**Kick-off memo: remote-visit robot for care homes and clinics**

A regional care authority is tendering for a tablet telepresence robot with its own charging dock. Doctors and relatives will drive it from afar, so that they can visit residents without travelling. We plan for 200 a year.

The authority supplies the tablets: 247 x 170 x 7 mm, 10 inch. The robot must also take devices down to a 4 inch phone, and up to 0.6 kg. It must keep the device charged.

**Meeting people**
- Middle of the tablet's screen at least 1.15 m above the floor; nothing higher than 1.6 m.
- The remote driver can tip the screen 80 degrees down and 60 degrees up from upright. It stays where it was left when power fails.

**Getting about**
- Indoors only, at 2.5 km/h.
- Door sills of 15 mm.
- Ramps of 1 in 12, both to climb and to stand on without power.
- At most 350 mm wide and 500 mm long, to pass between beds and chairs.
- A stop button halts it within 0.3 m. If the radio link fails, it halts within 1 m.

**Running**
- Ten hours' work at an average of 17 W.
- It returns to its dock under remote control and is full again within 12 hours, with nobody plugging anything in.
- 12 V on board. Mains voltage stays inside an approved adapter.
- No robot wiring where residents can catch it.

**Moving and upkeep**
- At most 16 kg with the dock.
- For transport by car it comes apart, with a screwdriver, into loads no taller than 0.9 m.
- The authority's own technicians replace batteries with types sold everywhere.

**Money**
Works cost of 1,500 euros without the tablet, and no more than 20,000 euros for tooling. Tenders are scored mainly on price, so the tooling sum is firm. Processes and suppliers are open.

# The design

## What the building asks of the base

I allow 13.4 kg for the robot, or 13.85 kg with its dock, so it weighs 131 N. The pieces of both come to 13.39 kg, which leaves 0.46 kg for cables, paint and the parts on the boards. Each driven wheel carries about 47 N and the castor the remaining 37 N. With the castor trailing, its contact lies 231 mm behind the axle, so the centre of mass is 37/131 x 231 = 65 mm behind the axle.

A push on the tablet, 1.3 m up, tips the robot backward at 131 x 166/1300 = 17 N. That puts 17 N x 1.16 m, about 20 N m, on the mast's foot. I size the mast for this.

| Choice | Taken | Rejected | Why it loses |
|---|---|---|---|
| Standing | two driven wheels, rear castor | two balancing wheels | falls when the stop button cuts the power |
| Driven axle | in front | in the middle, castors at both ends | a 50 mm castor meets each sill first |
| Battery | lead-acid, 5.2 kg | lithium, about 1.4 kg at 150 Wh/kg | dearer, and removes 3.8 kg of ballast |
| Mast | two bowed tubes | one tube | taller than 0.9 m when packed |
| Holding the tilt | friction brake | servo always on | the tablet drops without power |

## Sills choose the wheels

A driven wheel of 80 mm radius on a 15 mm edge has a lever of √(80² − 65²) = 46.6 mm. It needs at most 47 N x 46.6 mm = 2.2 N m and a grip of 46.6/65 = 0.72. A 50 mm radius would need a grip of 1.02, which I don't expect from rubber on a sill.

The gearmotors give 1.2 N m rated and 3 N m at peak. A 1 in 12 ramp takes only 131/12 x 0.08/2 = 0.44 N m each. At 500 degrees a second the robot does 0.70 m/s, or 2.5 km/h.

The motors lie in line. Each reaches 85 mm inward from its gearbox face and the faces are 184 mm apart, which leaves 14 mm between the tails.

The tread runs 20 mm outside the gearbox face. A 6802 bearing sits 4 mm from the tread's middle, so the gearbox takes about 47 x 4/16 = 12 N.

The castor is the weak wheel. From rest, a 10 mm edge needs at least 37 x 1.33 = 49 N, and 15 mm at least 37 x 2.29 = 85 N. The motors push with 2 x 3/0.08 = 75 N.

## Ten hours, carried low

Two 12 V, 9 Ah blocks hold 216 Wh. A ten-hour discharge yields about 7% less, so new ones last 0.93 x 216/17 = 11.8 hours. Blocks of 7.2 Ah have the same size, but would last only 9.5 hours and leave nothing for ageing. The batteries stand just behind the axle, 36 mm above the floor, in a tray with 34 mm of ground clearance. I estimate that the robot starts to rock at 2.5 m/s², so speed changes are ramped at 1 m/s².

## A mast that clears the tablet

With the tablet tipped fully down, its lower edge swings to 34 mm behind the tilt axis. An upright 18 mm tube at the same grip point would leave 2 mm there. Leaning 34 degrees into the head, the tube leaves about 22 mm. Bowing both tubes to an 870 mm radius joins that lean to a foot over the rear end of the batteries. The upright tablet's own centre then lies 10 mm behind the axle, inside the support triangle.

The tube is 18 x 1.5 mm stainless with a section modulus of 296 mm³, so 20 N m gives 68 MPa, a third of the 205 at which it yields. The joint is 725 mm up, with two screws. The bow stands out behind the shell, and I accept that.

## A tilt that stays put

A 0.6 kg tablet with its centre 99 mm from the axis asks 0.58 N m. I estimate 0.8 N m with the holder.

Six disc springs press a lining on the head frame with 280 N: 280 x 0.45 x 8.6 mm = 1.08 N m. A move against both load and brake needs 1.9 N m. The servo is limited to 3.4 N m and rated at 1.2 N m, which suits moves of about 3 s; at rest it is off.

The lining sits on its own sleeve, which slides in a square in the left hub. The springs' force therefore stays off the servo as the lining wears. A pin in an arc-shaped groove limits travel to just beyond 70 degrees back and 90 forward.

Two curled fingers carry the tablet; two side hooks and a top loop clamp it. The fingers have a second place for phones.

## Stopping and docking

The button cuts both drives and the servo by wire. Relay contacts then put 15 ohm across each motor, and short the windings a second later. On a lost link the robot runs on for 0.5 s and then ramps down: 0.35 + 0.70²/2 = 0.6 m.

The robot drives nose first onto two sprung contacts, which carry 19.5 V from a bought adapter. The charger gives 2.7 A and the idle robot takes 0.35 A, so the bulk charge lasts 18/2.35 = 7.7 hours; with 2.2 A it would last 9.7. At 14.6 V the charger gives 39 W, which is all that a 2 A adapter has before losses, so the adapter is one of 3.3 A.

Four cores run inside the mast and part at an M8 plug in its joint. They feed the servo and a USB charging socket in the head.

## What 200 a year and the tooling sum allow

| Pieces | Material | Process |
|---|---|---|
| Chassis, tray, motor brackets, mast frame, dock floor | steel S235 | laser, bending where needed, powder coat |
| Shell | ABS | vacuum forming, routing |
| Turret, dock case | ABS | injection moulding |
| Latches, pegs, nose block, head covers | PA12 | powder printing |
| Mast tubes | stainless 304 | rolling |
| Mast splice; mast sleeve | stainless 304; S235 | turning |
| Head frame | aluminium 6061-T6 | milling |
| Wheel and tilt hubs, bearing housings, thumb nuts | aluminium 6061-T6 | turning |
| Brake sleeve, idler pin, studs | stainless 303 | turning |
| Holder plate, hooks, loop, fingers | steel S355 | laser, bending or curling |
| Charging strips; dock contacts | brass; phosphor bronze | laser; laser and forming |

The shell is the largest plastic piece. Forming needs one raised tool, and its sides must lean inward all the way up. Only the small turret and the simple dock case get moulds. Printing suits the covers, whose posts and socket collar would complicate a mould.

Motors, wheels, castor, batteries, servo, computer, bearings, plugs and the warning label are bought.

## Building and opening it

1. Tray, pegs, castor and drive units go on the chassis, then the charging block.
2. The batteries go in, and the mast frame is screwed over them. Boards and lower mast follow.
3. The shell comes down over the mast onto its latches, then the turret.
4. The head, built on the upper mast, plugs in and takes two screws. The tablet goes in last, and the top loop is clamped over it.

For transport, the two joint screws and the plug release the head and upper mast.

## Check against the memo

The three largest changes asked for below are still open: a larger castor, brakes on the drives, and wheels that stand farther apart and farther forward. The model that follows has none of the three, and all of them hold up its release.

| Target | Verdict |
|---|---|
| Screen height, overall height | met: middle at about 1.30 m; tablet's top at 1.425 m, loop about 6 mm higher |
| 350 x 500 mm | met: about 290 x 415 mm, measured to the mast's bow, and 460 mm long with the tablet tipped forward |
| 16 kg | met: 13.85 kg; the changes below may add 2.15 kg, and must be weighed |
| Loads under 0.9 m | met: about 0.78 m |
| Tilt 80 down, 60 up | met: 90 and 70 |
| Tilt holds without power | met by calculation: 1.08 N m against 0.8 with a new lining, and 0.92 after 0.3 mm of wear, by when it must be renewed; its friction must be tested, as the worn brake slips below 0.39 |
| Devices | met from about 58 x 118 mm up to the 10 inch tablet |
| 2.5 km/h | met |
| 15 mm sills | missed from rest: the castor manages 10 mm, and 15 mm needs a run-up of about 0.3 m/s; a 75 mm castor must replace it, which takes 37 x 1.33 = 49 N at 15 mm on the present base, but more room in chassis, tray, mast frame and shell; the driven wheels' grip of 0.72 must be tested |
| Ramp 1 in 12 | climbing met; standing unpowered missed: I estimate a creep of 2 cm/s, and a hold on 1 in 20; each drive needs a spring-closed brake that holds more than 0.44 N m at the wheel, in the room that a wider track opens between the motor tails, and that draws power only while the robot drives; it must shut with the second relay, because at speed its 2 x 0.44/0.08/13.4 = 0.8 m/s², on top of up to 2 from the 15 ohm, would pass the 2.5 at which the robot rocks |
| Stop in 0.3 m | to be tested on the level, estimate 0.2 m; missed down a 1 in 12 ramp, where it creeps on: the new brakes must hold it, and resistors and relay delay be worked out again for the ramp's pull of 0.8 m/s² |
| Link loss, 1 m | met by calculation on the level: 0.6 m; missed on a 1 in 12 ramp, where it creeps on, so the new brakes must shut here too |
| Ten hours | met by calculation: 11.8 hours with new blocks, which must be renewed once they have lost 1 - 10/11.8 = 15% |
| Full in 12 hours | to be tested; estimate ten hours, and 0.43 more for each Ah that the tablet's charging takes from the 12 V side; beyond 4.7 Ah the charger must give more than 2.7 A; docking by remote control is to be tested too, with 15 mm to spare on either side |
| Device kept charged | to be tested; the socket gives 5 V at 2.4 A |
| 12 V, mains in adapter, wiring inside | mains met with an approved adapter; 12 V open, as strips and charger's input carry 19.5 V in the dock, which the authority must be asked to allow; on the robot, only the tablet's own lead is outside; it and the dock's lead on the floor need clips that aren't in the model yet |
| Batteries | standard type met; changing them is slow, so it must be timed and the authority asked whether that suits its technicians |
| Cost | neither works cost nor tooling costed; quotes must show 1,500 and 20,000 euros before release; the formed shell, lead-acid blocks and printed covers serve it |

Two weak spots remain. A forward push of about 7 N at tablet height, or a sideways one of about 8 N, starts to tip the robot, because the base is short and light. A leaning resident could bring it down, so the wheels must stand farther apart and farther ahead of the batteries, within 350 x 500 mm; the push it then withstands, and the castor's load at sills, must be worked out and tested. That load may reach 46 N, which leaves 85 N on the driven wheels and asks them for a grip of 46 x 1.33/85 = 0.72, as their own climb does. The risk stays, since even at the full width a sideways push of about 8 x 141/112 x 85/94 = 9 N then tips it, so a label on the front of the mast, just above its joint, warns against leaning on it. Whether the authority accepts that risk is still to be asked. And to reach the batteries, a technician removes head, turret, shell, controller board and mast frame.

design.py (build123d, millimetres) builds the pieces and their assembly, and ends with product, the parts list, where each made piece names the folder of its shop programs. Its other words: bodies: what moves as one, the first standing still; joins: how the copies of a body hold; joints: a tree, each at 0 in the pose drawn; loose: taken away before the rest moves; rolls: how it runs on the floor; cables: drawn only; order: each copy with the way it comes from, and how far; show: about six seconds of the product at work; along: threaded on before the wire is fixed; yearly: how many are made in a year; spec: the ratings, loads, sizes and flows of such a product; drives: what moves each axis; tools: tool points with their payload. Part 1 of 3:

FILE: design.py
"""Tablet telepresence robot on two driven wheels and a castor, with its charging dock.
X is forward, Y left, Z up; the origin lies on the floor under the middle of the drive axle."""
import math
from functools import cache

from build123d import *


# ---- Shell: an egg and two wheel humps that flow together, with a channel from nose to tail
RIM_Z, RIM_TRIM, WAIST_Z, SHELL_WALL = 57, 0.1, 35, 2.5
EGG_X, EGG_LONG, EGG_WIDE, EGG_HIGH, EGG_FULL = -62, 193, 127, 161, (2.15, 2.35)
HUMP_X, HUMP_Y, HUMP_LONG, HUMP_OUT, HUMP_IN, HUMP_HIGH, HUMP_FULL = 3, 113, 108, 33, 73, 150, (2.25, 2.1)
BLEND, TUMBLEHOME = 11, 0.0004
CHANNEL_DEPTH, CHANNEL_FLOOR, CHANNEL_EDGE = 7, 13, 27
SKIN_ROWS = (0, 6, 11, 14, 17, 20, 23, 26, 30, 36, 44, 54, 65, 76, 86, 95, 103, 110, 117, 123, 128, 132, 135.5, 138.5, 141, 143, 144.5, 145.6)
BUTTON_X, BUTTON_Z, BUTTON_D, BUTTON_HOLE = -54, 189.05, 19, 19.2
HATCH_X, HATCH_D = -171, 54  # opening under the turret
TURRET_Z, TURRET_LEAN, TURRET_R, TURRET_FLARE, TURRET_EDGE, TURRET_LONG, TURRET_BORE = 236, -23, 30, 0.17, 21, 100, 19
LATCH_X, LATCH_Y, LATCH_W, LATCH_T, LATCH_BARB, LATCH_ROOT, LATCH_TIP = -115, 109, 20, 3, 3, (97, 101), 46
LATCH_CHEEK, LATCH_SPAN, LATCH_TOP, LATCH_LEAD, SHELL_PLAY = 5, 32, 112, 3.5, 0.3
LATCH_DROP = 1.2  # the barb rises as its arm bends outward, and needs this room to snap under the coated chassis
GLUE_GAP, PRESS, BREAK = 0.1, 0.02, 0.5  # gap for glue, interference of a dowel in aluminium, usual chamfer

# ---- Chassis
PLATE_T = 4
PLATE_Z = RIM_Z - PLATE_T
NOSE_X, TAIL_X, PLATE_Y, EAR_Y = 122.5, -246.5, 96.5, 112
NOSE_EDGE = ((NOSE_X, 15), (126, 27), (116, 52), (109, 65), (106, 80), (108, PLATE_Y))
TAIL_EDGE = ((-137, EAR_Y), (-185, 93), (-220, 75), (-239, 52), (-250, 27), (TAIL_X, 15))
PEG_CONE, PEG_SPAN, PEG_BAR, PEG_HOLES = (18, 10, 16), 46, (12, 8), (0, 17)
PEGS = [Pos(x, s * y, RIM_Z) * Rot(0, 0, s * turn) for x, y, turn in ((96.1, 72, 95.4), (-229.4, 47, 45)) for s in (1, -1)]
BATTERY_SIZE, BATTERY_XS, TERMINAL_X, TERMINAL_Y = (65, 151, 94), (-45, -116), 20, 62  # 12 V 9 Ah block, F2 blades
BAY_FRONT, BAY_REAR, BAY_Y = -12, -149, 78  # takes two blocks of 67 x 153, the largest that are sold
SPACER_SIZE = (60, 120, 8)  # foam between the blocks, squeezed to 6
TRIM_L, TRIM_NOSE, TRIM_LEG = 124, 3.5, 1.5  # sponge on the bay's side edges leads the blocks in and centres them, squeezed to 2.5
TRAY_T, TRAY_Z, TRAY_W, TRAY_FRONT_W, TRAY_FLANGE = 2, 34, 136, 84, 24
TRAY_SCREWS = [(BAY_FRONT + 15, y) for y in (-30, 30)] + [(BAY_REAR - 15, y) for y in (-48, 48)]
BATTERY_Z = TRAY_Z + TRAY_T
BATTERY_TOP = BATTERY_Z + BATTERY_SIZE[2]

# ---- Drive; heights along the axle are measured outward from the gearbox face
WHEEL_R, WHEEL_W, WHEEL_RIM_R, WHEEL_WEB_R, WHEEL_WEB, TRACK = 80, 24, 62, 46, (18, 26), 224
WHEEL_CUP, WHEEL_CUP_T = 28, 5  # the wheel's middle reaches over its bearing
MOTOR_FACE_Y, MOTOR_OFFSET, GEARBOX_D, MOTOR_LENGTHS, MOTOR_PCD, MOTOR_BOSS = 92, 7, 37, (24, 50, 11), 31, (12, 6)
AXLE_D, AXLE_L, AXLE_FLAT, AXLE_FLAT_FROM, AXLE_PLAY, AXLE_THREAD = 8, 27, 3, 15, 0.01, 9  # D shaft with M3 in its end
END_WASHER, END_WASHER_ROOM, END_PLAY, BEARING_FLOAT = (3.2, 12, 1), 12.5, 0.2, 0.5  # the shaft alone locates the hub; the bearing floats in its seat
WHEEL_BEARING, HOUSING_D, HOUSING_TO, HOUSING_RELIEF, HOUSING_SINK = (15, 24, 5), 52, 18.5, (21, 9), (6, 3.5)  # bearing 6802
BRACKET_T, BRACKET_W, BRACKET_R, BRACKET_TOE = 3, 32, 20, 47
BRACKET_SCREWS = [(s * 8.5, y) for s in (1, -1) for y in (54, 78)]
HUB_D, HUB_FROM, HUB_FLANGE, HUB_SHOULDER, HUB_SPIGOT, HUB_PCD = 40, 11, (19.5, 27.5), 17.5, 16, 28
SPIGOT_D, SPIGOT_TO = HUB_SPIGOT - 0.1, HUB_FLANGE[1] + WHEEL_CUP_T - 0.5
WHEEL_CAP_D, WHEEL_CAP_T = 64, 1.5
CASTOR_X, CASTOR_TRAIL, CASTOR_R, CASTOR_W, CASTOR_SPINE, CASTOR_CAP_D, CASTOR_NECK = -213, 18, 25, 50, 20, 30, 50.5
CASTOR_LIP = 20  # the hood's leading lip stands over a 15 mm sill, so that the wheels meet its edge first

# ---- Mast; a lean is measured from upright, forward positive
SEAT, FOOT_LEAN, JOINT_LEAN, HEAD_LEAN = Vector(-145.5, 0, 143.5), -27.5, 5.5, 34
MAST_D, MAST_WALL, MAST_R = 18, 1.5, 870
MAST_BORE = MAST_D + 0.1
LOWER_ENDS, UPPER_ENDS = (68, 28), (40, 49)  # straight ends for sleeve, splice and head
LABEL_T, LABEL_H, LABEL_Z = 0.2, 36, 2  # on the upper mast's straight lower end, opposite the joint screws
JOINT_SCREWS, JOINT_HOLE, SPLICE_D, SPLICE_BORE, SPLICE_ENDS, SPLICE_RING, SPLICE_SEAM = (13, 29), 4.2, 14.8, 7, (26, 42), 3, 0.3
SPLICE_PIN, SPLICE_PIN_Z, SPLICE_THREAD, MAST_SOCKET_L, MAST_PLUG_L = 3, -14, (8, 1, 8), 11, 28  # dowel and M8 connector
SLEEVE_D, SLEEVE_L, SLEEVE_FLOOR, SLEEVE_WAY, SLEEVE_PILOT, SLEEVE_FLAT, SLEEVE_SLIT = 24, 75, 8.5, 14, 20, 8.5, (2, 19)
FOOT_ROOM = 0.5  # under the tube, for 0.3 of error in the sleeve's hole and 0.1 in the tube's: the foot bolt alone sets the mast's height
MAST_FOOT = SLEEVE_FLOOR + FOOT_ROOM
SLEEVE_NOSE = (SLEEVE_PILOT - 0.3, PLATE_T - 1)
FOOT_BOLT_Z, FOOT_BOLT_D = 48, 5  # a shoulder screw in reamed holes holds the bow upright within half a degree
CLAMP_Z, CLAMP_H, CLAMP_D, CLAMP_SCREW_X, CLAMP_LUG = 62, 12, 31, 17, 14
FRAME_W, FRAME_SEAT, FRAME_LEG_X, FRAME_FEET = 70, (-23, 19), 32, (-192, 60)
FRAME_SCREWS = [(x, y) for x in (FRAME_FEET[0] + 9, FRAME_FEET[1] - 9) for y in (-22, 22)]
FRAME_WINDOW, FRAME_WINDOW_Z = (40, 24), 108
PAD_SIZE, PAD_XS = (40, 60, 25), (-59, -105)  # foam, squeezed to 18

# ---- Head, about the tilt axis with X along the arm
HEAD_SLOPE, HEAD_W, HEAD_WALL, HEAD_EDGE = 3.5, 48, 2.5, 7
NOSE_R, CROWN_X, CROWN_R, EAR_X, NECK = 25.5, -56.5, 37, -58.5, (-50, 29.5)
MAST_END, MAST_GRIP, MAST_BOSS, MAST_BOLTS = Vector(-45, 0, 2), 28, 12.5, (-8, -21)
MAST_LOCK = sum(MAST_BOLTS) / 2  # a set screw takes up the play of the mast in the head
HEAD_FRAME_R, HEAD_FRAME_Y, HEAD_FRAME_STEP, SERVO_FLOOR = 19.5, (-11.5, 21), (-28, 17), 16
SERVO_SIZE, SERVO_X, SERVO_TOP, SERVO_POCKET = (40, 35.5, 20), -10, -21, (41.2, 21.2, 3.2)  # standard servo case
SERVO_SCREWS = [(SERVO_X + x, z) for x in (-24, 24) for z in (-5, 5)]
HORN_D, HORN_T, HORN_Y, HORN_PCD, HORN_SCREW_SINK = 20, 3, 27, 14, (6, 7)  # round 25-tooth horn
WIRE_WINDOW, WIRE_WINDOW_D, WIRE_WINDOW_DEEP, FRAME_THREAD = (-45, 6.3), 10, 16, 12
SERVO_LEAD, LEAD_RELIEF, LEAD_SLOT = (-39, 10.5), 7, (5, 25)  # way for the servo's grommet and lead
COVER_SCREW_R, COVER_HOLE, COVER_POST = 15.5, 22, (-76, 10)
USB_MOUTH, USB_SIZE, USB_EARS, USB_WALL = (-19, -41.5), (9, 17, 26), (22, 2, 3), 1.7  # under the crown, behind the mast and along it
SERVO_PLUG_SIZE = (7, 22, 10)
DISC_D, DISC_Y, TILT_HUB_D, TILT_HUB_Y, TILT_HUB_FLAT, DISC_NOTCH = 41, 43, 36, (25, 41), 15.5, (11, 14, 3.5)
DISC_EDGE, DISC_BORE, HUB_KNURL = 1.5, TILT_HUB_D - 0.08, 32  # the cap is pressed over a knurled band
IDLER_D, IDLER_HEAD, IDLER_THREAD = 6, (9, 1.2), 10
IDLER_BUSH, BUSH_Y, BUSH_LEAD = (IDLER_D, 8, 6), 22.6, 0.3  # wrapped bush ISO 3547
THRUST_BEARING, THRUST_WASHER_T, THRUST_Y, THRUST_ROOM = (IDLER_D, 14, 5), 1.5, 29, 15  # thrust ball bearing F6-14M
LINING, DISC_SPRING, SPRING_COUNT, SPRING_L = (14, 20, 2), (6.2, 12.5, 0.5), 6, 3.6  # the tilt brake
WASHER_BOSS, WASHER_SEAT, IDLER_WAY = (13.8, 21.6), (20, 23), 7  # diameter and start of the brake sleeve's two steps
BRAKE_FLANGE_T, BRAKE_CORNER, BRAKE_PLAY = 1.2, 2, 0.04  # the brake sleeve's flange, and the corners and play of its square
IDLER_SQUARE, IDLER_CORNER = 14, 1.5  # broached through the idler hub
STOP_R, STOP_PIN, STOP_GROOVE, STOP_DEEP = 13.5, 5, 6, 4
TILT_RANGE, TILT_OVERRUN = (-70, 90), 2
STUD_Y, STUD_D, STUD_TIP, STUD_SEAT, STUD_RELIEF, STUD_BORE, STUD_CHAMFER = 36, 10, 8, 13.5, (4.6, 2), 11, 0.8

# ---- Holder, about the tilt axis with Z upright
SHEET, SHEET_BEND, HOLDER_X, HOLDER_W, HOLDER_Z = 2, 3, 31, 116, (-28, 121)
HOLDER_NOTCH = (54, 4.5)  # clears the head when the tablet looks down
SLOT_W, SLOT_L, SLOT_ZS = 4.5, 96, [32 + 20.5 * i for i in range(5)]
FINGER_W, FINGER_R, FINGER_TIP, FINGER_Y = 10, 7.5, 3, 52
FINGER_SCREWS, FINGER_TOP, PHONE_PLACE = (-19, -12), -8, (14, 38)  # for a phone the fingers are screwed on nearer the middle and higher
TABLET_SIZE, TABLET_CORNER, TABLET_GAP, TABLET_CAMERA = (7, 170, 247), 10, 5, (-73, 19)
SPEAKER_D, SPEAKER_PITCH, SPEAKER_HOLES, SPEAKER_FROM_END = 1.5, 3, 9, 42  # two rows in the tablet's right edge
TABLET_X, TABLET_Z = HOLDER_X + SHEET + TABLET_GAP, -34
FINGER_X, TABLET_ROUND = HOLDER_X + 2 * SHEET + FINGER_R, TABLET_SIZE[0] / 2
FINGER_Z = TABLET_Z + TABLET_ROUND + math.sqrt((FINGER_R - TABLET_ROUND) ** 2 - (FINGER_X - TABLET_X - TABLET_ROUND) ** 2)  # the tablet's round edge lies in the curl
HOOK_W, HOOK_TIP, HOOK_TAIL, HOOK_LEAN, HOOK_NECK, HOOK_BOLT_L, NUT_Y = 10, 50, 32, 25, 3.5, 14, 22
LOOP_W, LOOP_SLOT, LOOP_FOOT, LOOP_TIP = 14, 6, 82, 53
NUT_D, NUT_T, NUT_HUB_D, NUT_L = 23, 3, 10, 7
GRIP_PADS = [(s * y, z) for y, z in ((45, 15), (45, 103.5), (20, 42), (20, 103.5)) for s in (-1, 1)]

# ---- Electrics and dock
BOARD_X, BOARD_SIZE, BOARD_CORNER, BOARD_T, BOARD_SPACER = 69, (124, 62), 3, 1.6, 12
BOARD_HOLES = [(u, -26) for u in (-57, 0, 57)] + [(u, 26) for u in (-41, 41)]
PLUGS = dict(battery=(54, 8), right=(-22, 25), left=(22, 25), mast=(-56, 8), computer=(-56, -11),
             charge=(-13, -26), lamps=(13, -26), button=(28, -26), reset=(41, -26))
COMPUTER_X, COMPUTER_SIZE, COMPUTER_SPACER = -10, (65, 56, 1.4), 6
COMPUTER_HOLES = [(x, y) for x in (-29, 29) for y in (-24.5, 24.5)]  # Raspberry Pi pattern 58 x 49
FUSE_XS, FUSE_SCREW_Y = (-80, -112), 22
CLIP_XS, CLIP_Y, CLIP_HIGH = (-65, -130), 88, 5
BLOCK_X, BLOCK_Y, BLOCK_T, BLOCK_BOSS, BLOCK_SCREWS = (68, 114), 52, 3, 7.6, ((74, -28), (74, 28))
LAMP_Y, LAMP_Z, LAMP_WALL, LAMP_NOTCH = 6.5, 53.4, 5, (104, 24.6)
STRIP_X, STRIP_Y, STRIP_SIZE, STRIP_T, STRIP_STUD = 102, 28, (30, 40), 1.5, 8.5
STRIP_SHIFT = -5  # the strips still lie on the contacts when the tyres meet the dock
STRIP_Z, BOSS_TOP, STRIP_NUT_T, TAG_T = PLATE_Z - BLOCK_T - STRIP_T, RIM_Z + 1, 2.4, 0.8
RESET_X, RESET_SCREW_Y, RESET_NOTCH = -237, 8, (12.5, 8.4)
DOCK_X, DOCK_SIZE, DOCK_Z, DOCK_WALL, DOCK_CORNER, DOCK_FLOOR_Z, DOCK_FLOOR_T = 120, (66, 310), (2, 44), 2.5, 5, 5, 2
DOCK_DRAFT, CORE_DRAFT, DOCK_EDGE, DOCK_BOSS, TAPPING_PILOT = 1, 0.6, 3, 5.6, 2.2
POST_D, POST_PILOT, POST_GUIDE, POST_RIB, POST_BOSS_Z = 6.6, 2.8, 4.4, 1, 30
DOCK_POSTS = [(x, y) for x in (-20, 20) for y in (-142, 0, 142)]
DOCK_FEET = [(x, y) for x in (-20, 20) for y in (-125, 125)]
JACK_X, JACK_Z, JACK_HOLE = -7, 23, 8.3
CONTACT_T, CONTACT_W, CONTACT_Z, CONTACT_BEND, CONTACT_KNEE, CONTACT_TIP = 0.5, 10, 34, 1.5, (-27, 42), (-4.5, 42.5)
CONTACT_X, CONTACT_BAR, CONTACT_SCREW_Y, CONTACT_BLADE, CONTACT_WINDOW = -16, (8, 32), 12.5, (9, 4.8), (-15.5, 26, 13)

CLEAR = {2.5: 2.9, 3: 3.4, 3.5: 4, 4: 4.5, 5: 5.5, 8: 8.5}
PITCH = {2.5: 0.45, 3: 0.5, 4: 0.7, 5: 0.8, 6: 1, 8: 1.25, 10: 1.5}
ON = (Align.CENTER, Align.CENTER, Align.MIN)
UNDER = (Align.CENTER, Align.CENTER, Align.MAX)


def sin(a):
    return math.sin(math.radians(a))


def cos(a):
    return math.cos(math.radians(a))


def lean(at, angle):
    """A frame at a point, its Z leaning forward by the angle."""
    return Pos(at) * Rot(0, angle, 0)


def spot(place, x=0, y=0, z=0):
    return (place * Pos(x, y, z)).position


def across(y):
    """The XZ plane at y; it looks toward -Y."""
    return Plane.XZ.offset(-y)


def tube_end(start_lean, end_lean, ends):
    """The far end of a mast tube, seen from its near end."""
    turn = end_lean - start_lean
    return Pos(0, 0, ends[0]) * Pos(MAST_R, 0, 0) * Rot(0, turn, 0) * Pos(-MAST_R, 0, ends[1])


SLEEVE_AT = lean(SEAT, FOOT_LEAN)
LOWER_AT = SLEEVE_AT * Pos(0, 0, MAST_FOOT)
SPLICE_AT = LOWER_AT * tube_end(FOOT_LEAN, JOINT_LEAN, LOWER_ENDS)
UPPER_AT = SPLICE_AT * Pos(0, 0, SPLICE_RING)
MAST_TOP = UPPER_AT * tube_end(JOINT_LEAN, HEAD_LEAN, UPPER_ENDS)
BOW_CENTRE = spot(LOWER_AT, MAST_R, 0, LOWER_ENDS[0])
TURRET_AT = lean((BOW_CENTRE.X - math.sqrt(MAST_R**2 - (BOW_CENTRE.Z - TURRET_Z) ** 2), 0, TURRET_Z), TURRET_LEAN)
HEAD_AT = lean(MAST_TOP.position, -HEAD_SLOPE) * Pos(-MAST_END)
MAST_IN_HEAD = lean(MAST_END, HEAD_LEAN + HEAD_SLOPE)
TILT_AT = Pos(HEAD_AT.position)
SEAT_ENDS = [spot(SLEEVE_AT, x, 0, -PLATE_T / 2) for x in FRAME_SEAT]
DECK_Z = SEAT_ENDS[1].Z + PLATE_T / 2
ARM_TAPER = math.degrees(math.acos(NOSE_R / math.hypot(*NECK)) + math.atan2(*NECK))
USB_IN_HEAD = MAST_IN_HEAD * Pos(USB_MOUTH[0], 0, USB_MOUTH[1])
PLUG_IN_HEAD = MAST_IN_HEAD * Pos(-MAST_BOSS - SERVO_PLUG_SIZE[0] / 2, 2, 1)
SOCKET_AT = UPPER_AT * Pos(0, 0, SPLICE_ENDS[1])
BOARD_AT = Pos(BOARD_X, 0, RIM_Z + BOARD_SPACER) * Rot(0, 0, 90)
DOCK_AT = Pos(DOCK_X, 0, 0)
JACK_IN_DOCK = Pos(JACK_X, -DOCK_SIZE[1] / 2, DOCK_Z[0]) * Rot(90 - DOCK_DRAFT, 0, 0) * Pos(0, JACK_Z - DOCK_Z[0], 0)
SIDES = (-1, 1)  # right, left
DRIVE_AT = {s: Pos(0, s * MOTOR_FACE_Y, WHEEL_R) * Rot(-90 * s, 0, 0) for s in SIDES}
MOTOR_SCREWS = [(MOTOR_PCD / 2 * cos(a), MOTOR_PCD / 2 * sin(a)) for a in range(30, 360, 60)]
HOUSING_SCREWS = [(MOTOR_OFFSET + x, y) for x, y in MOTOR_SCREWS if x > -1]  # the other two lie under the bearing
HUB_SCREWS = [(HUB_PCD / 2 * cos(a), HUB_PCD / 2 * sin(a)) for a in range(45, 360, 90)]
HORN_HOLES = [(HORN_PCD / 2 * cos(a), HORN_PCD / 2 * sin(a)) for a in range(0, 360, 90)]
HORN_SCREWS = HORN_HOLES[1:]  # the stud lies over the fourth
BOARD_POSTS = [tuple(spot(BOARD_AT, u, v))[:2] for u, v in BOARD_HOLES]
STRIP_STUDS = [(STRIP_X, s * STRIP_Y + y) for s in SIDES for y in (-STRIP_STUD, STRIP_STUD)]
CONTACT_SCREWS = [(CONTACT_X, s * STRIP_Y + y) for s in SIDES for y in (-CONTACT_SCREW_Y, CONTACT_SCREW_Y)]
PEG_SCREWS = [tuple(spot(peg, x))[:2] for peg in PEGS for x in PEG_HOLES]
FINGER_HOLES = [(s * y, rise + z) for y, rise in ((FINGER_Y, 0), PHONE_PLACE) for s in SIDES for z in FINGER_SCREWS]
CHASSIS_THREADS = ([(xy, 3) for xy in BOARD_POSTS + [(RESET_X, s * RESET_SCREW_Y) for s in SIDES]]
                   + [(xy, 4) for xy in TRAY_SCREWS + FRAME_SCREWS + PEG_SCREWS + list(BLOCK_SCREWS) + [(MOTOR_OFFSET + x, s * y) for x, y in BRACKET_SCREWS for s in SIDES]])
FUSE_SCREWS = [(x, s * FUSE_SCREW_Y) for x in FUSE_XS for s in SIDES]
DECK_THREADS = [((COMPUTER_X + x, y), 2.5) for x, y in COMPUTER_HOLES] + [(xy, 3) for xy in FUSE_SCREWS]
TREAD = TRACK / 2 - MOTOR_FACE_Y
STOP_SLACK = math.degrees((STOP_GROOVE - STOP_PIN) / 2 / STOP_R)
STOP_ARC = (180 - HEAD_SLOPE - TILT_RANGE[1] - TILT_OVERRUN + STOP_SLACK, 180 - HEAD_SLOPE - TILT_RANGE[0] + TILT_OVERRUN - STOP_SLACK)
POCKET_END, SLOT_END = SERVO_X - SERVO_POCKET[0] / 2, SERVO_LEAD[0] - 1
SPRING_Y = THRUST_Y + THRUST_BEARING[2]
BRAKE_SQUARE, BRAKE_SHOULDER = IDLER_SQUARE - BRAKE_PLAY, WASHER_SEAT[1] + BRAKE_FLANGE_T
IDLER_END, IDLER_PRESS, IDLER_SLIP = SPRING_Y + SPRING_L, IDLER_D + 0.03, IDLER_D - 0.03
JOURNAL_D, HOUSING_SEAT = WHEEL_BEARING[0] + 0.01, WHEEL_BEARING[1] + 0.01  # k5 and H7
BEARING_FROM, SEAT_DEEP, HUB_LAND_TO = HOUSING_TO - WHEEL_BEARING[2], WHEEL_BEARING[2] + BEARING_FLOAT, AXLE_L - END_PLAY
STUD_L = HOLDER_X - TILT_HUB_FLAT
CONTACT_CREST = (STRIP_X + 6 - DOCK_X, STRIP_Z + 0.24)


def folded(points, thickness, radius):
    """The section of a bent strip, from the corners of its middle line and its inside radius."""
    with BuildSketch() as section:
        with BuildLine():
            FilletPolyline(*points, radius=radius + thickness / 2)
        trace(line_width=thickness)
    return section.sketch


# ================================================================ shell
def swell(x, y, z):
    """Egg and humps, blended: 0 on their common skin, negative inside."""
    z = max(z - WAIST_Z, 0)
    y *= 1 + TUMBLEHOME * z
    (plan, rise), (side, flank) = EGG_FULL, HUMP_FULL
    egg = (abs(x - EGG_X) / EGG_LONG) ** plan + (abs(y) / EGG_WIDE) ** plan
    total = (egg ** (rise / plan) + (z / EGG_HIGH) ** rise + 1e-9) ** (-BLEND / rise)
    arch = ((abs(x - HUMP_X) / HUMP_LONG) ** side + (z / HUMP_HIGH) ** side) ** (flank / side)
    for off in (y - HUMP_Y, -y - HUMP_Y):
        total += (arch + (off / (HUMP_OUT if off > 0 else HUMP_IN)) ** 2 + 1e-9) ** (-BLEND / flank)
    return total ** (-1 / BLEND) - 1


def steepness(f, x, y, z, here, step=0.01):
    return math.hypot(f(x + step, y, z) - here, f(x, y + step, z) - here, f(x, y, z + step) - here) / step


def skin(x, y, z):
    """Height of a point over the shell's skin, with the channel sunk in."""
    t, here = min(max((CHANNEL_EDGE - abs(y)) / (CHANNEL_EDGE - CHANNEL_FLOOR), 0), 1), swell(x, y, z)
    return here / max(steepness(swell, x, y, z, here), 1e-4) + CHANNEL_DEPTH * t * t * (3 - 2 * t)


def on_skin(start, way, wall=0.0, far=260):
    """Where a line from inside meets the skin, or the face that lies a wall under it."""
    def miss(s):
        p = [a + s * b for a, b in zip(start, way)]
        return (here := skin(*p)) + (wall and wall * steepness(skin, *p, here))

    near = 0
    for _ in range(11):
        mid = (near + far) / 2
        near, far = (mid, far) if miss(mid) < 0 else (near, mid)
    a, b = miss(near), miss(far)
    return Vector(start) + Vector(way) * (near + (far - near) * a / (a - b))


@cache
def shell_form(wall=0.0):
    """The shell as a full body: a loft through arches from nose to tail, one at each row."""
    rows = []
    for y in SKIN_ROWS:
        y -= wall * (y / SKIN_ROWS[-1]) ** 4
        tail, nose, top = (on_skin((HUMP_X, y, WAIST_Z), way, wall) for way in ((-1, 0, 0), (1, 0, 0), (0, 0, 1)))
        middle, half, high = tuple((tail + nose) / 2), (nose - tail).length / 2, top.Z - WAIST_Z
        rows.append([on_skin(middle, (half * cos(a), 0, high * sin(a)), wall, 1.6) for a in range(0, 181, 6)])
    rows = [[Vector(p.X, -p.Y, p.Z) for p in row] for row in rows[:0:-1]] + rows
    return Solid.make_loft([Wire([Edge.make_spline(row, parameters=list(range(len(row)))), Edge.make_line(row[-1], row[0])]) for row in rows])


def make_shell():
    above = Solid.make_box(600, 400, 200, Plane((-350, -200, RIM_Z + RIM_TRIM)))
    skins = [(shell_form(wall) & above).faces().sort_by(Axis.Z) for wall in (0.0, SHELL_WALL)]
    rim = Face(skins[0][0].outer_wire(), [skins[1][0].outer_wire()])
    with BuildPart() as p:
        add(Solid(Shell([rim, skins[0][1], skins[1][1]])))
        with BuildSketch(Plane.XY.offset(RIM_Z + 60)):
            with Locations((HATCH_X, 0)):
                Circle(HATCH_D / 2)
            with Locations((BUTTON_X, 0)):
                Circle(BUTTON_HOLE / 2)
        extrude(amount=EGG_HIGH, mode=Mode.SUBTRACT)
    return p.part


def turret_cone(wall=0.0):
    with BuildPart() as p:
        with BuildSketch(Plane.XZ) as half:
            Polygon((0, -wall), (0, -TURRET_LONG), (TURRET_R + TURRET_FLARE * TURRET_LONG - wall, -TURRET_LONG),
                    (TURRET_R + (TURRET_FLARE - 1) * wall, -wall), align=None)
            fillet(half.vertices().group_by(Axis.Y)[-1].sort_by(Axis.X)[-1], TURRET_EDGE - wall)
        revolve(axis=Axis.Z)
    return p.part


def turret_seat():
    """The shell, seen from the turret."""
    return TURRET_AT.inverse() * Pos(0, 0, GLUE_GAP) * shell_form()


def turret_moulding():
    """A hollow cone whose edge follows the shell."""
    with BuildPart() as p:
        add(turret_cone())
        add(turret_cone(SHELL_WALL), mode=Mode.SUBTRACT)
        add(turret_seat(), mode=Mode.SUBTRACT)
    return p.part


def make_turret():
    with BuildPart() as p:
        add(turret_moulding())
        Hole(TURRET_BORE / 2, 2 * SHELL_WALL)
    return p.part


@cache
def make_left_latch():
    """A spring arm between two stiff cheeks, on a pad that lies against the shell. The cheeks stand on the chassis, which so is the fixture
    while the shell is lowered onto the epoxy, and their tapered fingers stop the shell sideways. The arm hangs from a root inboard of its barb,
    so that lifting the robot by the shell draws it shut; 8 N at its tip pull it outward to let go, at a strain of 0.7%."""
    (root_y, root_z), outer, wall, rim = LATCH_ROOT, LATCH_Y + LATCH_T, LATCH_Y + 25, RIM_Z + RIM_TRIM
    barb_y, barb_z = LATCH_Y - SHELL_PLAY - LATCH_BARB, PLATE_Z - LATCH_DROP
    back = [(wall, rim), (wall, LATCH_TOP), (root_y + 5, LATCH_TOP), (root_y - 3, root_z + 3), (root_y - 3, root_z)]
    with BuildPart() as p:
        with BuildSketch([Plane.YZ.offset(s * (LATCH_SPAN - LATCH_CHEEK) / 2) for s in SIDES]):
            Polygon(*back, (root_y + 3, RIM_Z), (LATCH_Y, RIM_Z), (LATCH_Y, PLATE_Z), (LATCH_Y + LATCH_LEAD, LATCH_TIP), (outer + 2, LATCH_TIP), (outer + 2, rim), align=None)
        extrude(amount=LATCH_CHEEK / 2, both=True)
        with BuildSketch(Plane.XZ):
            with Locations((0, LATCH_TIP)):
                Rectangle(LATCH_SPAN, PLATE_Z - LATCH_TIP, align=(Align.CENTER, Align.MIN))
                Polygon(*[(s * (LATCH_SPAN / 2 - lead), z) for s, lead, z in ((-1, LATCH_LEAD, 0), (1, LATCH_LEAD, 0), (1, 0, PLATE_Z - LATCH_TIP), (-1, 0, PLATE_Z - LATCH_TIP))],
                        align=None, mode=Mode.SUBTRACT)
        extrude(amount=-wall, mode=Mode.SUBTRACT)
        with BuildSketch(Plane.YZ):
            Polygon(*back, (root_y + 10, root_z), (outer + 2, rim + 18), (outer + 4.3, rim), align=None)
        extrude(amount=LATCH_SPAN / 2, both=True)
        with BuildSketch(Plane.YZ):
            Polygon((LATCH_Y, RIM_Z + 2), (LATCH_Y, barb_z), (barb_y, barb_z), (barb_y, barb_z - 1), (outer - 0.5, LATCH_TIP), (outer + 1, LATCH_TIP), (outer, RIM_Z + 3),
                    (root_y + LATCH_T + 0.7, root_z - 2), (root_y + LATCH_T + 2, root_z), (root_y - 2, root_z), (root_y + 0.6, root_z - 2), align=None)
        extrude(amount=LATCH_W / 2, both=True)
        add(Pos(-LATCH_X, -GLUE_GAP, 0) * shell_form(SHELL_WALL), mode=Mode.INTERSECT)
    return p.part


def make_right_latch():
    with BuildPart() as p:
        add(make_left_latch())
        mirror(about=Plane.XZ, mode=Mode.REPLACE)
    return p.part


def make_shell_peg():
    """Two cones on a bar: they lead the shell onto its seat from 4 aside, and stand 0.3 off its wall."""
    foot, top, high = PEG_CONE
    with BuildPart() as p:
        Box(PEG_SPAN, *PEG_BAR, align=(Align.MIN, Align.CENTER, Align.MIN))
        with Locations((0, 0), (PEG_SPAN, 0)):
            Cone(foot / 2, top / 2, high, align=ON)
        with Locations([(x, 0, high) for x in PEG_HOLES]):
            CounterBoreHole(CLEAR[4] / 2, 3.8, high - PEG_BAR[1])
    return p.part


# ================================================================ chassis
def make_chassis():
    with BuildPart() as p:
        with BuildSketch() as plan:
            with BuildLine():
                Polyline((NOSE_X, 0), *NOSE_EDGE[:2])
                ThreePointArc(*NOSE_EDGE[1:4])
                ThreePointArc(*NOSE_EDGE[3:])
                Polyline(NOSE_EDGE[-1], (LATCH_X + 32, PLATE_Y), (LATCH_X + 24, EAR_Y), TAIL_EDGE[0])
                ThreePointArc(*TAIL_EDGE[:3])
                ThreePointArc(*TAIL_EDGE[2:5])
                Polyline(*TAIL_EDGE[4:], (TAIL_X, 0), (NOSE_X, 0))
            make_face()
            with Locations((LATCH_X, LATCH_Y - SHELL_PLAY + 10)):
                RectangleRounded(LATCH_SPAN + 1.2, 20, 0.5, mode=Mode.SUBTRACT)
            with Locations((MOTOR_OFFSET, MOTOR_FACE_Y - BRACKET_T + 10)):
                RectangleRounded(BRACKET_W + 2, 20, 1, mode=Mode.SUBTRACT)
            with Locations((0, MOTOR_FACE_Y + BRACKET_T - 1 + 10)):
                RectangleRounded(HOUSING_D / 2 + 2, 20, 1, mode=Mode.SUBTRACT)
            mirror(about=Plane.XZ)
            with Locations(((BAY_FRONT + BAY_REAR) / 2, 0)):
                RectangleRounded(BAY_FRONT - BAY_REAR, 2 * BAY_Y, 3, mode=Mode.SUBTRACT)
            with Locations((LAMP_NOTCH[0] + 20, 0)):
                RectangleRounded(40, LAMP_NOTCH[1], 2, mode=Mode.SUBTRACT)
            with Locations((TAIL_X, 0)):
                RectangleRounded(2 * RESET_NOTCH[0], RESET_NOTCH[1], 1, mode=Mode.SUBTRACT)
            with Locations((CASTOR_X, 0), *STRIP_STUDS):
                Circle(CLEAR[8] / 2, mode=Mode.SUBTRACT)
            for xy, d in CHASSIS_THREADS:
                with Locations(xy):
                    Circle(d / 2, mode=Mode.SUBTRACT)
        extrude(amount=PLATE_T)
    return p.part


def make_battery_tray():
    front, rear, top, floor = BAY_FRONT + TRAY_T / 2, BAY_REAR - TRAY_T / 2, PLATE_Z - TRAY_T / 2, TRAY_Z + TRAY_T / 2
    section = folded([(BAY_REAR - TRAY_FLANGE, top), (rear, top), (rear, floor), (front, floor), (front, top), (BAY_FRONT + TRAY_FLANGE, top)], TRAY_T, TRAY_T)
    with BuildPart() as p:
        extrude(Plane.XZ * section, amount=TRAY_W / 2, both=True)
        # The front wall and flange pass between the motor brackets.
        with Locations([(BAY_FRONT - 2 * TRAY_T, s * (TRAY_FRONT_W + TRAY_W) / 2, TRAY_Z) for s in SIDES]):
            Box(2 * TRAY_FLANGE, TRAY_W, PLATE_Z, align=(Align.MIN, Align.CENTER, Align.MIN), mode=Mode.SUBTRACT)
        with Locations([(x, y, PLATE_Z) for x, y in TRAY_SCREWS]):
            Hole(CLEAR[4] / 2, TRAY_T)
    return p.part


def make_mast_frame():
    """Carries the mast on its sloping seat, holds the batteries down and is the deck for computer and fuses."""
    (rear, front), foot = SEAT_ENDS, RIM_Z + PLATE_T / 2
    section = folded([(FRAME_FEET[0], foot), (rear.X, foot), (rear.X, rear.Z), (front.X, front.Z), (FRAME_LEG_X, front.Z), (FRAME_LEG_X, foot), (FRAME_FEET[1], foot)], PLATE_T, PLATE_T)
    with BuildPart() as p:
        extrude(Plane.XZ * section, amount=FRAME_W / 2, both=True)
        with BuildSketch(Plane(SLEEVE_AT)):
            Circle(SLEEVE_PILOT / 2)
            with Locations((SLEEVE_FLAT + 0.15, 0)):
                Rectangle(SLEEVE_PILOT, SLEEVE_PILOT, align=(Align.MIN, Align.CENTER), mode=Mode.SUBTRACT)
        extrude(amount=-PLATE_T, mode=Mode.SUBTRACT)
        with Locations([(x, y, RIM_Z + PLATE_T) for x, y in FRAME_SCREWS]):
            Hole(CLEAR[4] / 2, PLATE_T)
        for xy, d in DECK_THREADS:
            with Locations((*xy, DECK_Z)):
                Hole(d / 2, PLATE_T)
        with BuildSketch(Plane.YZ.offset(FRAME_LEG_X)):
            with Locations((0, FRAME_WINDOW_Z)):
                RectangleRounded(*FRAME_WINDOW, 6)
        extrude(amount=PLATE_T, both=True, mode=Mode.SUBTRACT)
    return p.part


def foam_block(size):
    with BuildPart() as p:
        with BuildSketch():
            RectangleRounded(*size[:2], 3)
        extrude(amount=size[2])
    return p.part


def make_battery_pad():
    return foam_block(PAD_SIZE)


def make_battery_spacer():
    return foam_block(SPACER_SIZE)


def make_motor_bracket():
    """Left bracket, about the middle of the gearbox; turned half round it is the right one."""
    foot, web = PLATE_Z - BRACKET_T / 2, MOTOR_FACE_Y + BRACKET_T / 2
    section = folded([(BRACKET_TOE, foot), (web, foot), (web, WHEEL_R)], BRACKET_T, BRACKET_T)
    with BuildPart() as p:
        extrude(Plane.YZ * section, amount=BRACKET_W / 2, both=True)
        with BuildSketch(across(MOTOR_FACE_Y + BRACKET_T)):
            with Locations((0, WHEEL_R)):
                Circle(BRACKET_R)
        extrude(amount=BRACKET_T)
        with BuildSketch(across(MOTOR_FACE_Y + BRACKET_T)):
            with Locations((0, WHEEL_R)):
                SlotCenterToCenter(2 * MOTOR_OFFSET, MOTOR_BOSS[0] + 0.3)
                with Locations(MOTOR_SCREWS):
                    Circle(CLEAR[3] / 2)
        extrude(amount=BRACKET_T, mode=Mode.SUBTRACT)
        with Locations([(x, y, PLATE_Z) for x, y in BRACKET_SCREWS]):
            Hole(CLEAR[4] / 2, BRACKET_T)
    return p.part


def make_bearing_housing():
    """Centred on the gearbox's boss, it holds the wheel's bearing 4 from the middle of the tread: of 47 N on the wheel, 12 are left for the gearbox."""
    with BuildPart() as p:
        with Locations((0, 0, BRACKET_T)):
            Cylinder(HOUSING_D / 2, HOUSING_TO - BRACKET_T, align=ON)
            chamfer(p.edges().filter_by(GeomType.CIRCLE), BREAK)
            Cone(MOTOR_BOSS[0] / 2 + BREAK, MOTOR_BOSS[0] / 2, BREAK, align=ON, mode=Mode.SUBTRACT)
        with Locations((0, 0, HOUSING_TO)):
            CounterBoreHole(MOTOR_BOSS[0] / 2, HOUSING_RELIEF[0] / 2, HOUSING_TO - HOUSING_RELIEF[1])
            CounterSinkHole(HOUSING_SEAT / 2, HOUSING_SEAT / 2 + BREAK, SEAT_DEEP, 90)
            with Locations(HOUSING_SCREWS):
                CounterBoreHole(CLEAR[3] / 2, HOUSING_SINK[0] / 2, HOUSING_SINK[1])
    return p.part


def make_wheel_hub():
    """The D-bore carries the torque, at 110 MPa for 3 N m, and the set screw takes up its play. The D lies between the shoulder
    of the shaft's flat and the end washer, so that the wheel can walk neither in nor out."""
    back, front = HUB_FLANGE
    with BuildPart() as p:
        for d, start, end in ((JOURNAL_D, HUB_FROM, HOUSING_TO), (HUB_SHOULDER, HOUSING_TO, back), (HUB_D, back, front), (SPIGOT_D, front, SPIGOT_TO)):
            with Locations((0, 0, start)):
                Cylinder(d / 2, end - start, align=ON)
        rings = p.edges().filter_by(GeomType.CIRCLE).sort_by(Axis.Z)
        chamfer(rings.filter_by(lambda e: e.radius > HUB_SPIGOT) + [rings[0], rings[-1]], BREAK)
        with Locations((0, 0, HUB_FROM)):
            Cylinder(AXLE_D / 2, AXLE_FLAT_FROM - HUB_FROM, align=ON, mode=Mode.SUBTRACT)
            Cone(AXLE_D / 2 + BREAK, AXLE_D / 2, BREAK, align=ON, mode=Mode.SUBTRACT)
        with BuildSketch(Plane.XY.offset(AXLE_FLAT_FROM)):
            Circle(AXLE_D / 2)
            with Locations((AXLE_FLAT, 0)):
                Rectangle(AXLE_D, AXLE_D, align=(Align.MIN, Align.CENTER), mode=Mode.SUBTRACT)
        extrude(amount=AXLE_L, mode=Mode.SUBTRACT)
        with Locations((0, 0, SPIGOT_TO)):
            CounterSinkHole(END_WASHER_ROOM / 2, END_WASHER_ROOM / 2 + BREAK, SPIGOT_TO - HUB_LAND_TO, 90)
        with Locations([(x, y, front) for x, y in HUB_SCREWS]):
            Hole(2, front - back)
        with Locations(Pos(0, 0, sum(HUB_FLANGE) / 2) * Rot(0, 90, 0)):
            Cylinder(2, HUB_D, align=ON, mode=Mode.SUBTRACT)
    return p.part


def make_wheel_cap():
    with BuildPart() as p:
        with BuildSketch():
            Circle(WHEEL_CAP_D / 2)
            with Locations(HUB_SCREWS):
                Circle(CLEAR[4] / 2, mode=Mode.SUBTRACT)
        extrude(amount=WHEEL_CAP_T)
    return p.part


def make_nose_block():
    """Insulates the charging strips under the nose and holds the two lamps."""
    under = PLATE_Z - BLOCK_T
    with BuildPart() as p:
        with BuildSketch(Plane.XY.offset(under)):
            with Locations((sum(BLOCK_X) / 2, 0)):
                RectangleRounded(BLOCK_X[1] - BLOCK_X[0], 2 * BLOCK_Y, 4)
            with Locations((NOSE_X - 10, 0)):
                RectangleRounded(20, LAMP_NOTCH[1] + 6, 1)
            with Locations(((LAMP_NOTCH[0] + NOSE_X - LAMP_WALL) / 2, 0)):
                Rectangle(NOSE_X - LAMP_WALL - LAMP_NOTCH[0], 2 * LAMP_Y + 7, mode=Mode.SUBTRACT)
        extrude(amount=BLOCK_T)
        with Locations((NOSE_X - LAMP_WALL / 2, 0, under)):
            Box(LAMP_WALL, LAMP_NOTCH[1] - 0.6, RIM_Z - 0.2 - under, align=ON)
        with Locations([(x, y, under) for x, y in STRIP_STUDS]):
            Cylinder(BLOCK_BOSS / 2, BOSS_TOP - under, align=ON)
            Cylinder(CLEAR[3] / 2, BOSS_TOP - under, align=ON, mode=Mode.SUBTRACT)
        with Locations([(x, y, PLATE_Z) for x, y in BLOCK_SCREWS]):
            Hole(CLEAR[4] / 2, BLOCK_T)
        with Locations([Pos(NOSE_X, s * LAMP_Y, LAMP_Z) * Rot(0, 90, 0) for s in SIDES]):
            Hole(2.65, LAMP_WALL)
    return p.part


def make_charging_strip():
    with BuildPart() as p:
        with BuildSketch():
            with Locations((STRIP_SHIFT, 0)):
                RectangleRounded(*STRIP_SIZE, 3)
            with Locations((0, -STRIP_STUD), (0, STRIP_STUD)):
                Circle(1.5, mode=Mode.SUBTRACT)
        extrude(amount=STRIP_T)
    return p.part


def make_controller_board():
    with BuildPart() as p:
        with BuildSketch():
            RectangleRounded(*BOARD_SIZE, BOARD_CORNER)
            with Locations(BOARD_HOLES):
                Circle(1.6, mode=Mode.SUBTRACT)
        extrude(amount=BOARD_T)
    return p.part


# ================================================================ mast
def make_mast_sleeve():
    with BuildPart() as p:
        Cylinder(SLEEVE_D / 2, SLEEVE_L, align=ON)
        Cylinder(SLEEVE_NOSE[0] / 2, SLEEVE_NOSE[1], align=UNDER)
        chamfer(p.edges().filter_by(GeomType.CIRCLE).sort_by(Axis.Z)[-1], BREAK)
        with Locations((SLEEVE_FLAT, 0, 0)):
            Box(SLEEVE_D, SLEEVE_D, PLATE_T, align=(Align.MIN, Align.CENTER, Align.MAX), mode=Mode.SUBTRACT)
        Cylinder(SLEEVE_WAY / 2, 2 * SLEEVE_L, mode=Mode.SUBTRACT)
        with Locations((0, 0, SLEEVE_L)):
            CounterSinkHole(MAST_BORE / 2, MAST_BORE / 2 + BREAK, SLEEVE_L - SLEEVE_FLOOR, 90)
        with BuildSketch(Plane.YZ):
            with Locations((0, SLEEVE_L)):
                SlotOverall(2 * SLEEVE_SLIT[1], SLEEVE_SLIT[0], rotation=90)
        extrude(amount=SLEEVE_D, mode=Mode.SUBTRACT)
        with Locations((0, 0, FOOT_BOLT_Z)):
            Cylinder(FOOT_BOLT_D / 2, 2 * SLEEVE_D, rotation=(90, 0, 0), mode=Mode.SUBTRACT)
    return p.part


def bowed_tube(turn, ends):
    with BuildPart() as p:
        with BuildLine(Plane.XZ):
            start = Line((0, 0), (0, ends[0]))
            bow = JernArc(start @ 1, start % 1, MAST_R, -turn)
            PolarLine(bow @ 1, ends[1], direction=bow % 1)
        with BuildSketch():
            Circle(MAST_D / 2)
            Circle(MAST_D / 2 - MAST_WALL, mode=Mode.SUBTRACT)
        sweep()
    return p.part


def make_lower_mast():
    with BuildPart() as p:
        add(bowed_tube(JOINT_LEAN - FOOT_LEAN, LOWER_ENDS))
        with Locations((0, 0, FOOT_BOLT_Z - MAST_FOOT)):
            Cylinder(FOOT_BOLT_D / 2, 2 * MAST_D, rotation=(90, 0, 0), mode=Mode.SUBTRACT)
        with Locations(tube_end(FOOT_LEAN, JOINT_LEAN, LOWER_ENDS) * Pos(0, 0, SPLICE_PIN_Z)):
            Cylinder(SPLICE_PIN / 2, MAST_D, rotation=(-90, 0, 0), align=ON, mode=Mode.SUBTRACT)
    return p.part

def make_upper_mast():
    with BuildPart() as p:
        add(bowed_tube(HEAD_LEAN - JOINT_LEAN, UPPER_ENDS))
        with Locations([Pos(0, 0, z) * Rot(0, -90, 0) for z in JOINT_SCREWS]):
            Cylinder(JOINT_HOLE / 2, MAST_D, align=ON, mode=Mode.SUBTRACT)
        with Locations([tube_end(JOINT_LEAN, HEAD_LEAN, UPPER_ENDS) * Pos(0, 0, z) for z in MAST_BOLTS]):
            Cylinder(CLEAR[4] / 2, 2 * MAST_D, rotation=(90, 0, 0), mode=Mode.SUBTRACT)
    return p.part


def make_mast_splice():
    """A dowel turns it true to the lower bow, and its ring is then welded to that tube; the socket for the head's lead screws into its top."""
    (lower, upper), (thread_d, _, thread_l) = SPLICE_ENDS, SPLICE_THREAD
    with BuildPart() as p:
        Cylinder(MAST_D / 2, SPLICE_RING, align=ON)
        chamfer(p.edges().sort_by(Axis.Z)[-1], SPLICE_SEAM)
        with Locations((0, 0, -lower)):
            Cylinder(SPLICE_D / 2, lower + SPLICE_RING + upper, align=ON)
        rings = p.edges().filter_by(GeomType.CIRCLE).sort_by(Axis.Z)
        chamfer([rings[0], rings[-1]], BREAK)
        with Locations(Pos(0, 0, -lower) * Rot(180, 0, 0)):
            CounterSinkHole(SPLICE_BORE / 2, SPLICE_BORE / 2 + BREAK, counter_sink_angle=90)
        with Locations((0, 0, SPLICE_RING + upper)):
            Hole(thread_d / 2, thread_l)
        with Locations([Pos(0, 0, SPLICE_RING + z) * Rot(0, -90, 0) for z in JOINT_SCREWS]):
            Cylinder(2, MAST_D, align=ON, mode=Mode.SUBTRACT)
        with Locations((0, 0, SPLICE_PIN_Z)):
            Cylinder((SPLICE_PIN - PRESS) / 2, MAST_D, rotation=(-90, 0, 0), align=ON, mode=Mode.SUBTRACT)
    return p.part


# ================================================================ head
@cache
def head_outline():
    """Side view of the head: a round crown, two ears, and an arm that tapers to a round nose."""
    ear, shoulder = (EAR_X, math.sqrt(CROWN_R**2 - (EAR_X - CROWN_X) ** 2)), (NOSE_R * sin(ARM_TAPER), NOSE_R * cos(ARM_TAPER))
    with BuildSketch() as side:
        with BuildLine():
            ThreePointArc(ear, (CROWN_X - CROWN_R, 0), (ear[0], -ear[1]))
            ThreePointArc(shoulder, (NOSE_R, 0), (shoulder[0], -shoulder[1]))
            for s in SIDES:
                Polyline(*[(x, s * z) for x, z in (ear, NECK, shoulder)])
        make_face()
        fillet(side.vertices().filter_by_position(Axis.X, EAR_X - 1, NECK[0] + 1), 9)
    return side.sketch


def head_section(inset):
    return Face(head_outline().wire().offset_2d(-inset)) if inset else head_outline().face()


def head_half(side):
    """What both covers share: the hollow half, the ways for shaft, mast and USB socket, and two screw seats under the disc."""
    half, out = HEAD_W / 2, (0, side, 0)
    frame_face = abs(HEAD_FRAME_Y[side > 0])
    with BuildPart() as p:
        extrude(Plane.XZ * head_section(0), amount=half, dir=out)
        ends = p.faces().filter_by(Axis.Y).sort_by(Axis.Y)[::side]
        fillet(ends[-1].edges(), HEAD_EDGE)
        chamfer(p.faces().filter_by(Axis.Y).sort_by(Axis.Y)[::side][0].edges(), 0.4)
        with BuildPart(mode=Mode.SUBTRACT) as room:
            extrude(Plane.XZ * head_section(HEAD_WALL), amount=half - HEAD_WALL, dir=out)
            fillet(room.faces().filter_by(Axis.Y).sort_by(Axis.Y)[::side][-1].edges(), HEAD_EDGE - HEAD_WALL)
        # A collar takes the USB socket by its ears.
        (thick, wide, long), (span, ear_t, ear_z) = USB_SIZE, USB_EARS
        with BuildSketch(Plane.XZ):
            with Locations(Pos(USB_IN_HEAD.position.X, USB_IN_HEAD.position.Z) * Rot(0, 0, -HEAD_LEAN - HEAD_SLOPE)):
                Rectangle(thick + 2 * USB_WALL + 0.4, 2 * (ear_z + ear_t + 3))
            add(head_section(1), mode=Mode.INTERSECT)
        extrude(amount=span / 2 + 2.5, dir=out)
        # The left cover's lip laps into a rebate of the right one.
        if side > 0:
            extrude(Plane.XZ * (head_section(1.5) - head_section(HEAD_WALL)), amount=2, dir=(0, -1, 0))
        else:
            extrude(Plane.XZ * head_section(1.25), amount=2.3, dir=out, mode=Mode.SUBTRACT)
        seats = [Pos(0, side * half, s * COVER_SCREW_R) * Rot(-90 * side, 0, 0) for s in SIDES]
        with Locations([seat * Pos(0, 0, -1) for seat in seats]):
            Cylinder(3.6, half - 1 - frame_face, align=UNDER)
        with Locations(seats):
            CounterSinkHole(CLEAR[3] / 2, 3.36, half, 90)
        Cylinder(COVER_HOLE / 2, 2 * HEAD_W, rotation=(90, 0, 0), mode=Mode.SUBTRACT)
        with Locations(MAST_IN_HEAD):
            Cylinder(MAST_D / 2 + 0.35, 2 * MAST_GRIP, align=UNDER, mode=Mode.SUBTRACT)
        with Locations(USB_IN_HEAD):
            Box(thick + 0.4, wide + 0.4, long, mode=Mode.SUBTRACT)
            with Locations((0, 0, ear_z)):
                Box(thick + 0.4, span + 0.6, ear_t + 0.3, align=ON, mode=Mode.SUBTRACT)
    return p.part


def make_right_head_cover():
    with BuildPart() as p:
        add(head_half(-1))
        with Locations(Pos(COVER_POST[0], 0, COVER_POST[1]) * Rot(-90, 0, 0)):
            Cylinder(3.75, HEAD_W / 2 - 1, align=UNDER)
            Hole(TAPPING_PILOT / 2, 13)
    return p.part


def make_left_head_cover():
    with BuildPart() as p:
        add(head_half(1))
        with Locations(Pos(COVER_POST[0], 0, COVER_POST[1]) * Rot(-90, 0, 0)):
            Cylinder(4.75, HEAD_W / 2 - 1, align=ON)
        with Locations(Pos(COVER_POST[0], HEAD_W / 2, COVER_POST[1]) * Rot(-90, 0, 0)):
            CounterBoreHole(1.65, 3.2, HEAD_W / 2 - 3, HEAD_W / 2)
        with BuildSketch(across(HEAD_W / 2)):
            SlotCenterPoint((-STOP_R / 2, 0), (-STOP_R, 0), STOP_PIN + 0.8)
        extrude(amount=HEAD_WALL, mode=Mode.SUBTRACT)
    return p.part


@cache
def head_frame_outline():
    boss = [spot(MAST_IN_HEAD, x, 0, z) for x, z in ((MAST_BOSS, -6), (MAST_BOSS, -MAST_GRIP), (-MAST_BOSS, -MAST_GRIP), (-MAST_BOSS, 7))]
    with BuildSketch() as side:
        with BuildLine():
            ThreePointArc((0, HEAD_FRAME_R), (HEAD_FRAME_R, 0), (0, -HEAD_FRAME_R))
            Polyline((0, -HEAD_FRAME_R), *[(b.X, b.Z) for b in [spot(MAST_IN_HEAD, MAST_BOSS, 0, -12), *boss[1:]]], (0, HEAD_FRAME_R))
        make_face()
        corners = side.vertices().filter_by_position(Axis.X, -100, -1).sort_by(Axis.X)
        fillet(corners[-1], 8)
        fillet(corners[:-1], 2)
    return side.sketch


def make_head_frame():
    right, left = HEAD_FRAME_Y
    on_right, on_left = Pos(0, right, 0) * Rot(90, 0, 0), Pos(0, left, 0) * Rot(-90, 0, 0)
    with BuildPart() as p:
        extrude(across(left) * head_frame_outline(), amount=left - right)
        with Locations((HEAD_FRAME_STEP[0], HEAD_FRAME_STEP[1], 0)):
            Box(100, 20, 100, align=(Align.MAX, Align.MIN, Align.CENTER), mode=Mode.SUBTRACT)
        with BuildSketch(across(SERVO_FLOOR)):
            with Locations((SERVO_X, 0)):
                RectangleRounded(*SERVO_POCKET)
        extrude(amount=SERVO_FLOOR - right, mode=Mode.SUBTRACT)
        with BuildSketch(across(right)):
            SlotCenterPoint(((POCKET_END + SLOT_END) / 2, 0), (POCKET_END, 0), LEAD_SLOT[0])
        extrude(amount=-LEAD_SLOT[1], mode=Mode.SUBTRACT)
        with Locations(MAST_IN_HEAD * Pos(0, 0, -MAST_GRIP) * Rot(180, 0, 0)):
            CounterSinkHole(MAST_BORE / 2, MAST_BORE / 2 + BREAK, MAST_GRIP, 90)
        with Locations([MAST_IN_HEAD * Pos(0, 0, z) for z in MAST_BOLTS]):
            Cylinder(CLEAR[4] / 2, left, rotation=(90, 0, 0), align=ON, mode=Mode.SUBTRACT)
        with Locations([MAST_IN_HEAD * Pos(0, 0, z) for z in (*MAST_BOLTS, MAST_LOCK)]):
            Cylinder(2, left, rotation=(-90, 0, 0), align=ON, mode=Mode.SUBTRACT)
        with Locations(on_right):
            with Locations(WIRE_WINDOW):
                Hole(WIRE_WINDOW_D / 2, WIRE_WINDOW_DEEP)
            with Locations((POCKET_END, 0)):
                Hole(LEAD_RELIEF / 2, SERVO_FLOOR - right)
            with Locations(*SERVO_SCREWS, (0, COVER_SCREW_R), (0, -COVER_SCREW_R)):
                Hole(1.5, FRAME_THREAD)
            Hole(IDLER_D / 2, left - right)
            with Locations((-STOP_R, 0)):
                Hole((STOP_PIN - PRESS) / 2, left - right)
        with Locations(on_left):
            with Locations((0, COVER_SCREW_R), (0, -COVER_SCREW_R)):
                Hole(1.5, FRAME_THREAD)
    return p.part


def tilt_hub_blank():
    """About the tilt axis, Z outward from the middle of the head; the stud stands on the flat."""
    inner, outer = TILT_HUB_Y
    with BuildPart() as p:
        with Locations((0, 0, inner)):
            Cylinder(TILT_HUB_D / 2, outer - inner, align=ON)
        chamfer(p.edges().filter_by(GeomType.CIRCLE), BREAK)
        with Locations((TILT_HUB_FLAT, 0, inner)):
            Box(TILT_HUB_D, TILT_HUB_D, outer, align=(Align.MIN, Align.CENTER, Align.MIN), mode=Mode.SUBTRACT)
        with Locations(Pos(TILT_HUB_FLAT, 0, STUD_Y) * Rot(0, 90, 0)):
            Hole(3, STUD_SEAT)
    return p.part


def make_drive_hub():
    inner, outer = TILT_HUB_Y
    with BuildPart() as p:
        add(tilt_hub_blank())
        with Locations((0, 0, inner)):
            Cylinder(HORN_D / 2, HORN_Y - inner, align=ON, mode=Mode.SUBTRACT)
            Cone(HORN_D / 2 + BREAK, HORN_D / 2, BREAK, align=ON, mode=Mode.SUBTRACT)
        with Locations([(x, y, outer) for x, y in HORN_SCREWS]):
            CounterBoreHole(CLEAR[3] / 2, HORN_SCREW_SINK[0] / 2, HORN_SCREW_SINK[1], outer - HORN_Y)
    return p.part


def make_brake_sleeve():
    """It carries the lining and the bush, and the disc springs press on its end through the thrust bearing.
    Its greased square turns with the idler hub and slides in it, so that it follows the lining's wear."""
    with BuildPart() as p:
        for d, start in (WASHER_BOSS, WASHER_SEAT):
            with Locations((0, 0, start)):
                Cylinder(d / 2, BRAKE_SHOULDER - start, align=ON)
        with BuildSketch(Plane.XY.offset(BRAKE_SHOULDER)):
            RectangleRounded(BRAKE_SQUARE, BRAKE_SQUARE, BRAKE_CORNER)
        extrude(amount=THRUST_Y - BRAKE_SHOULDER)
        chamfer(p.faces().sort_by(Axis.Z)[-1].edges(), BREAK)
        with Locations((0, 0, THRUST_Y)):
            Hole(IDLER_WAY / 2)
            CounterSinkHole(IDLER_BUSH[1] / 2, IDLER_BUSH[1] / 2 + BUSH_LEAD, THRUST_Y - BUSH_Y, 90)
    return p.part


def make_idler_hub():
    """It rides on the brake sleeve's square and is open right through: it takes the brake's torque, but none of the springs' force."""
    inner, outer = TILT_HUB_Y
    with BuildPart() as p:
        add(tilt_hub_blank())
        with Locations(Pos(0, 0, outer), Pos(0, 0, inner) * Rot(180, 0, 0)):
            CounterSinkHole(THRUST_ROOM / 2, THRUST_ROOM / 2 + BREAK, outer - inner, 90)
        with BuildSketch(Plane.XY.offset(inner)):
            RectangleRounded(IDLER_SQUARE, IDLER_SQUARE, IDLER_CORNER)
        extrude(amount=outer - inner, mode=Mode.SUBTRACT)
        # The stop pin runs in this groove.
        with BuildSketch(Plane.XY.offset(inner)):
            with BuildLine(mode=Mode.PRIVATE):
                way = CenterArc((0, 0), STOP_R, STOP_ARC[0], STOP_ARC[1] - STOP_ARC[0])
            SlotArc(way, STOP_GROOVE)
        extrude(amount=STOP_DEEP, mode=Mode.SUBTRACT)
    return p.part
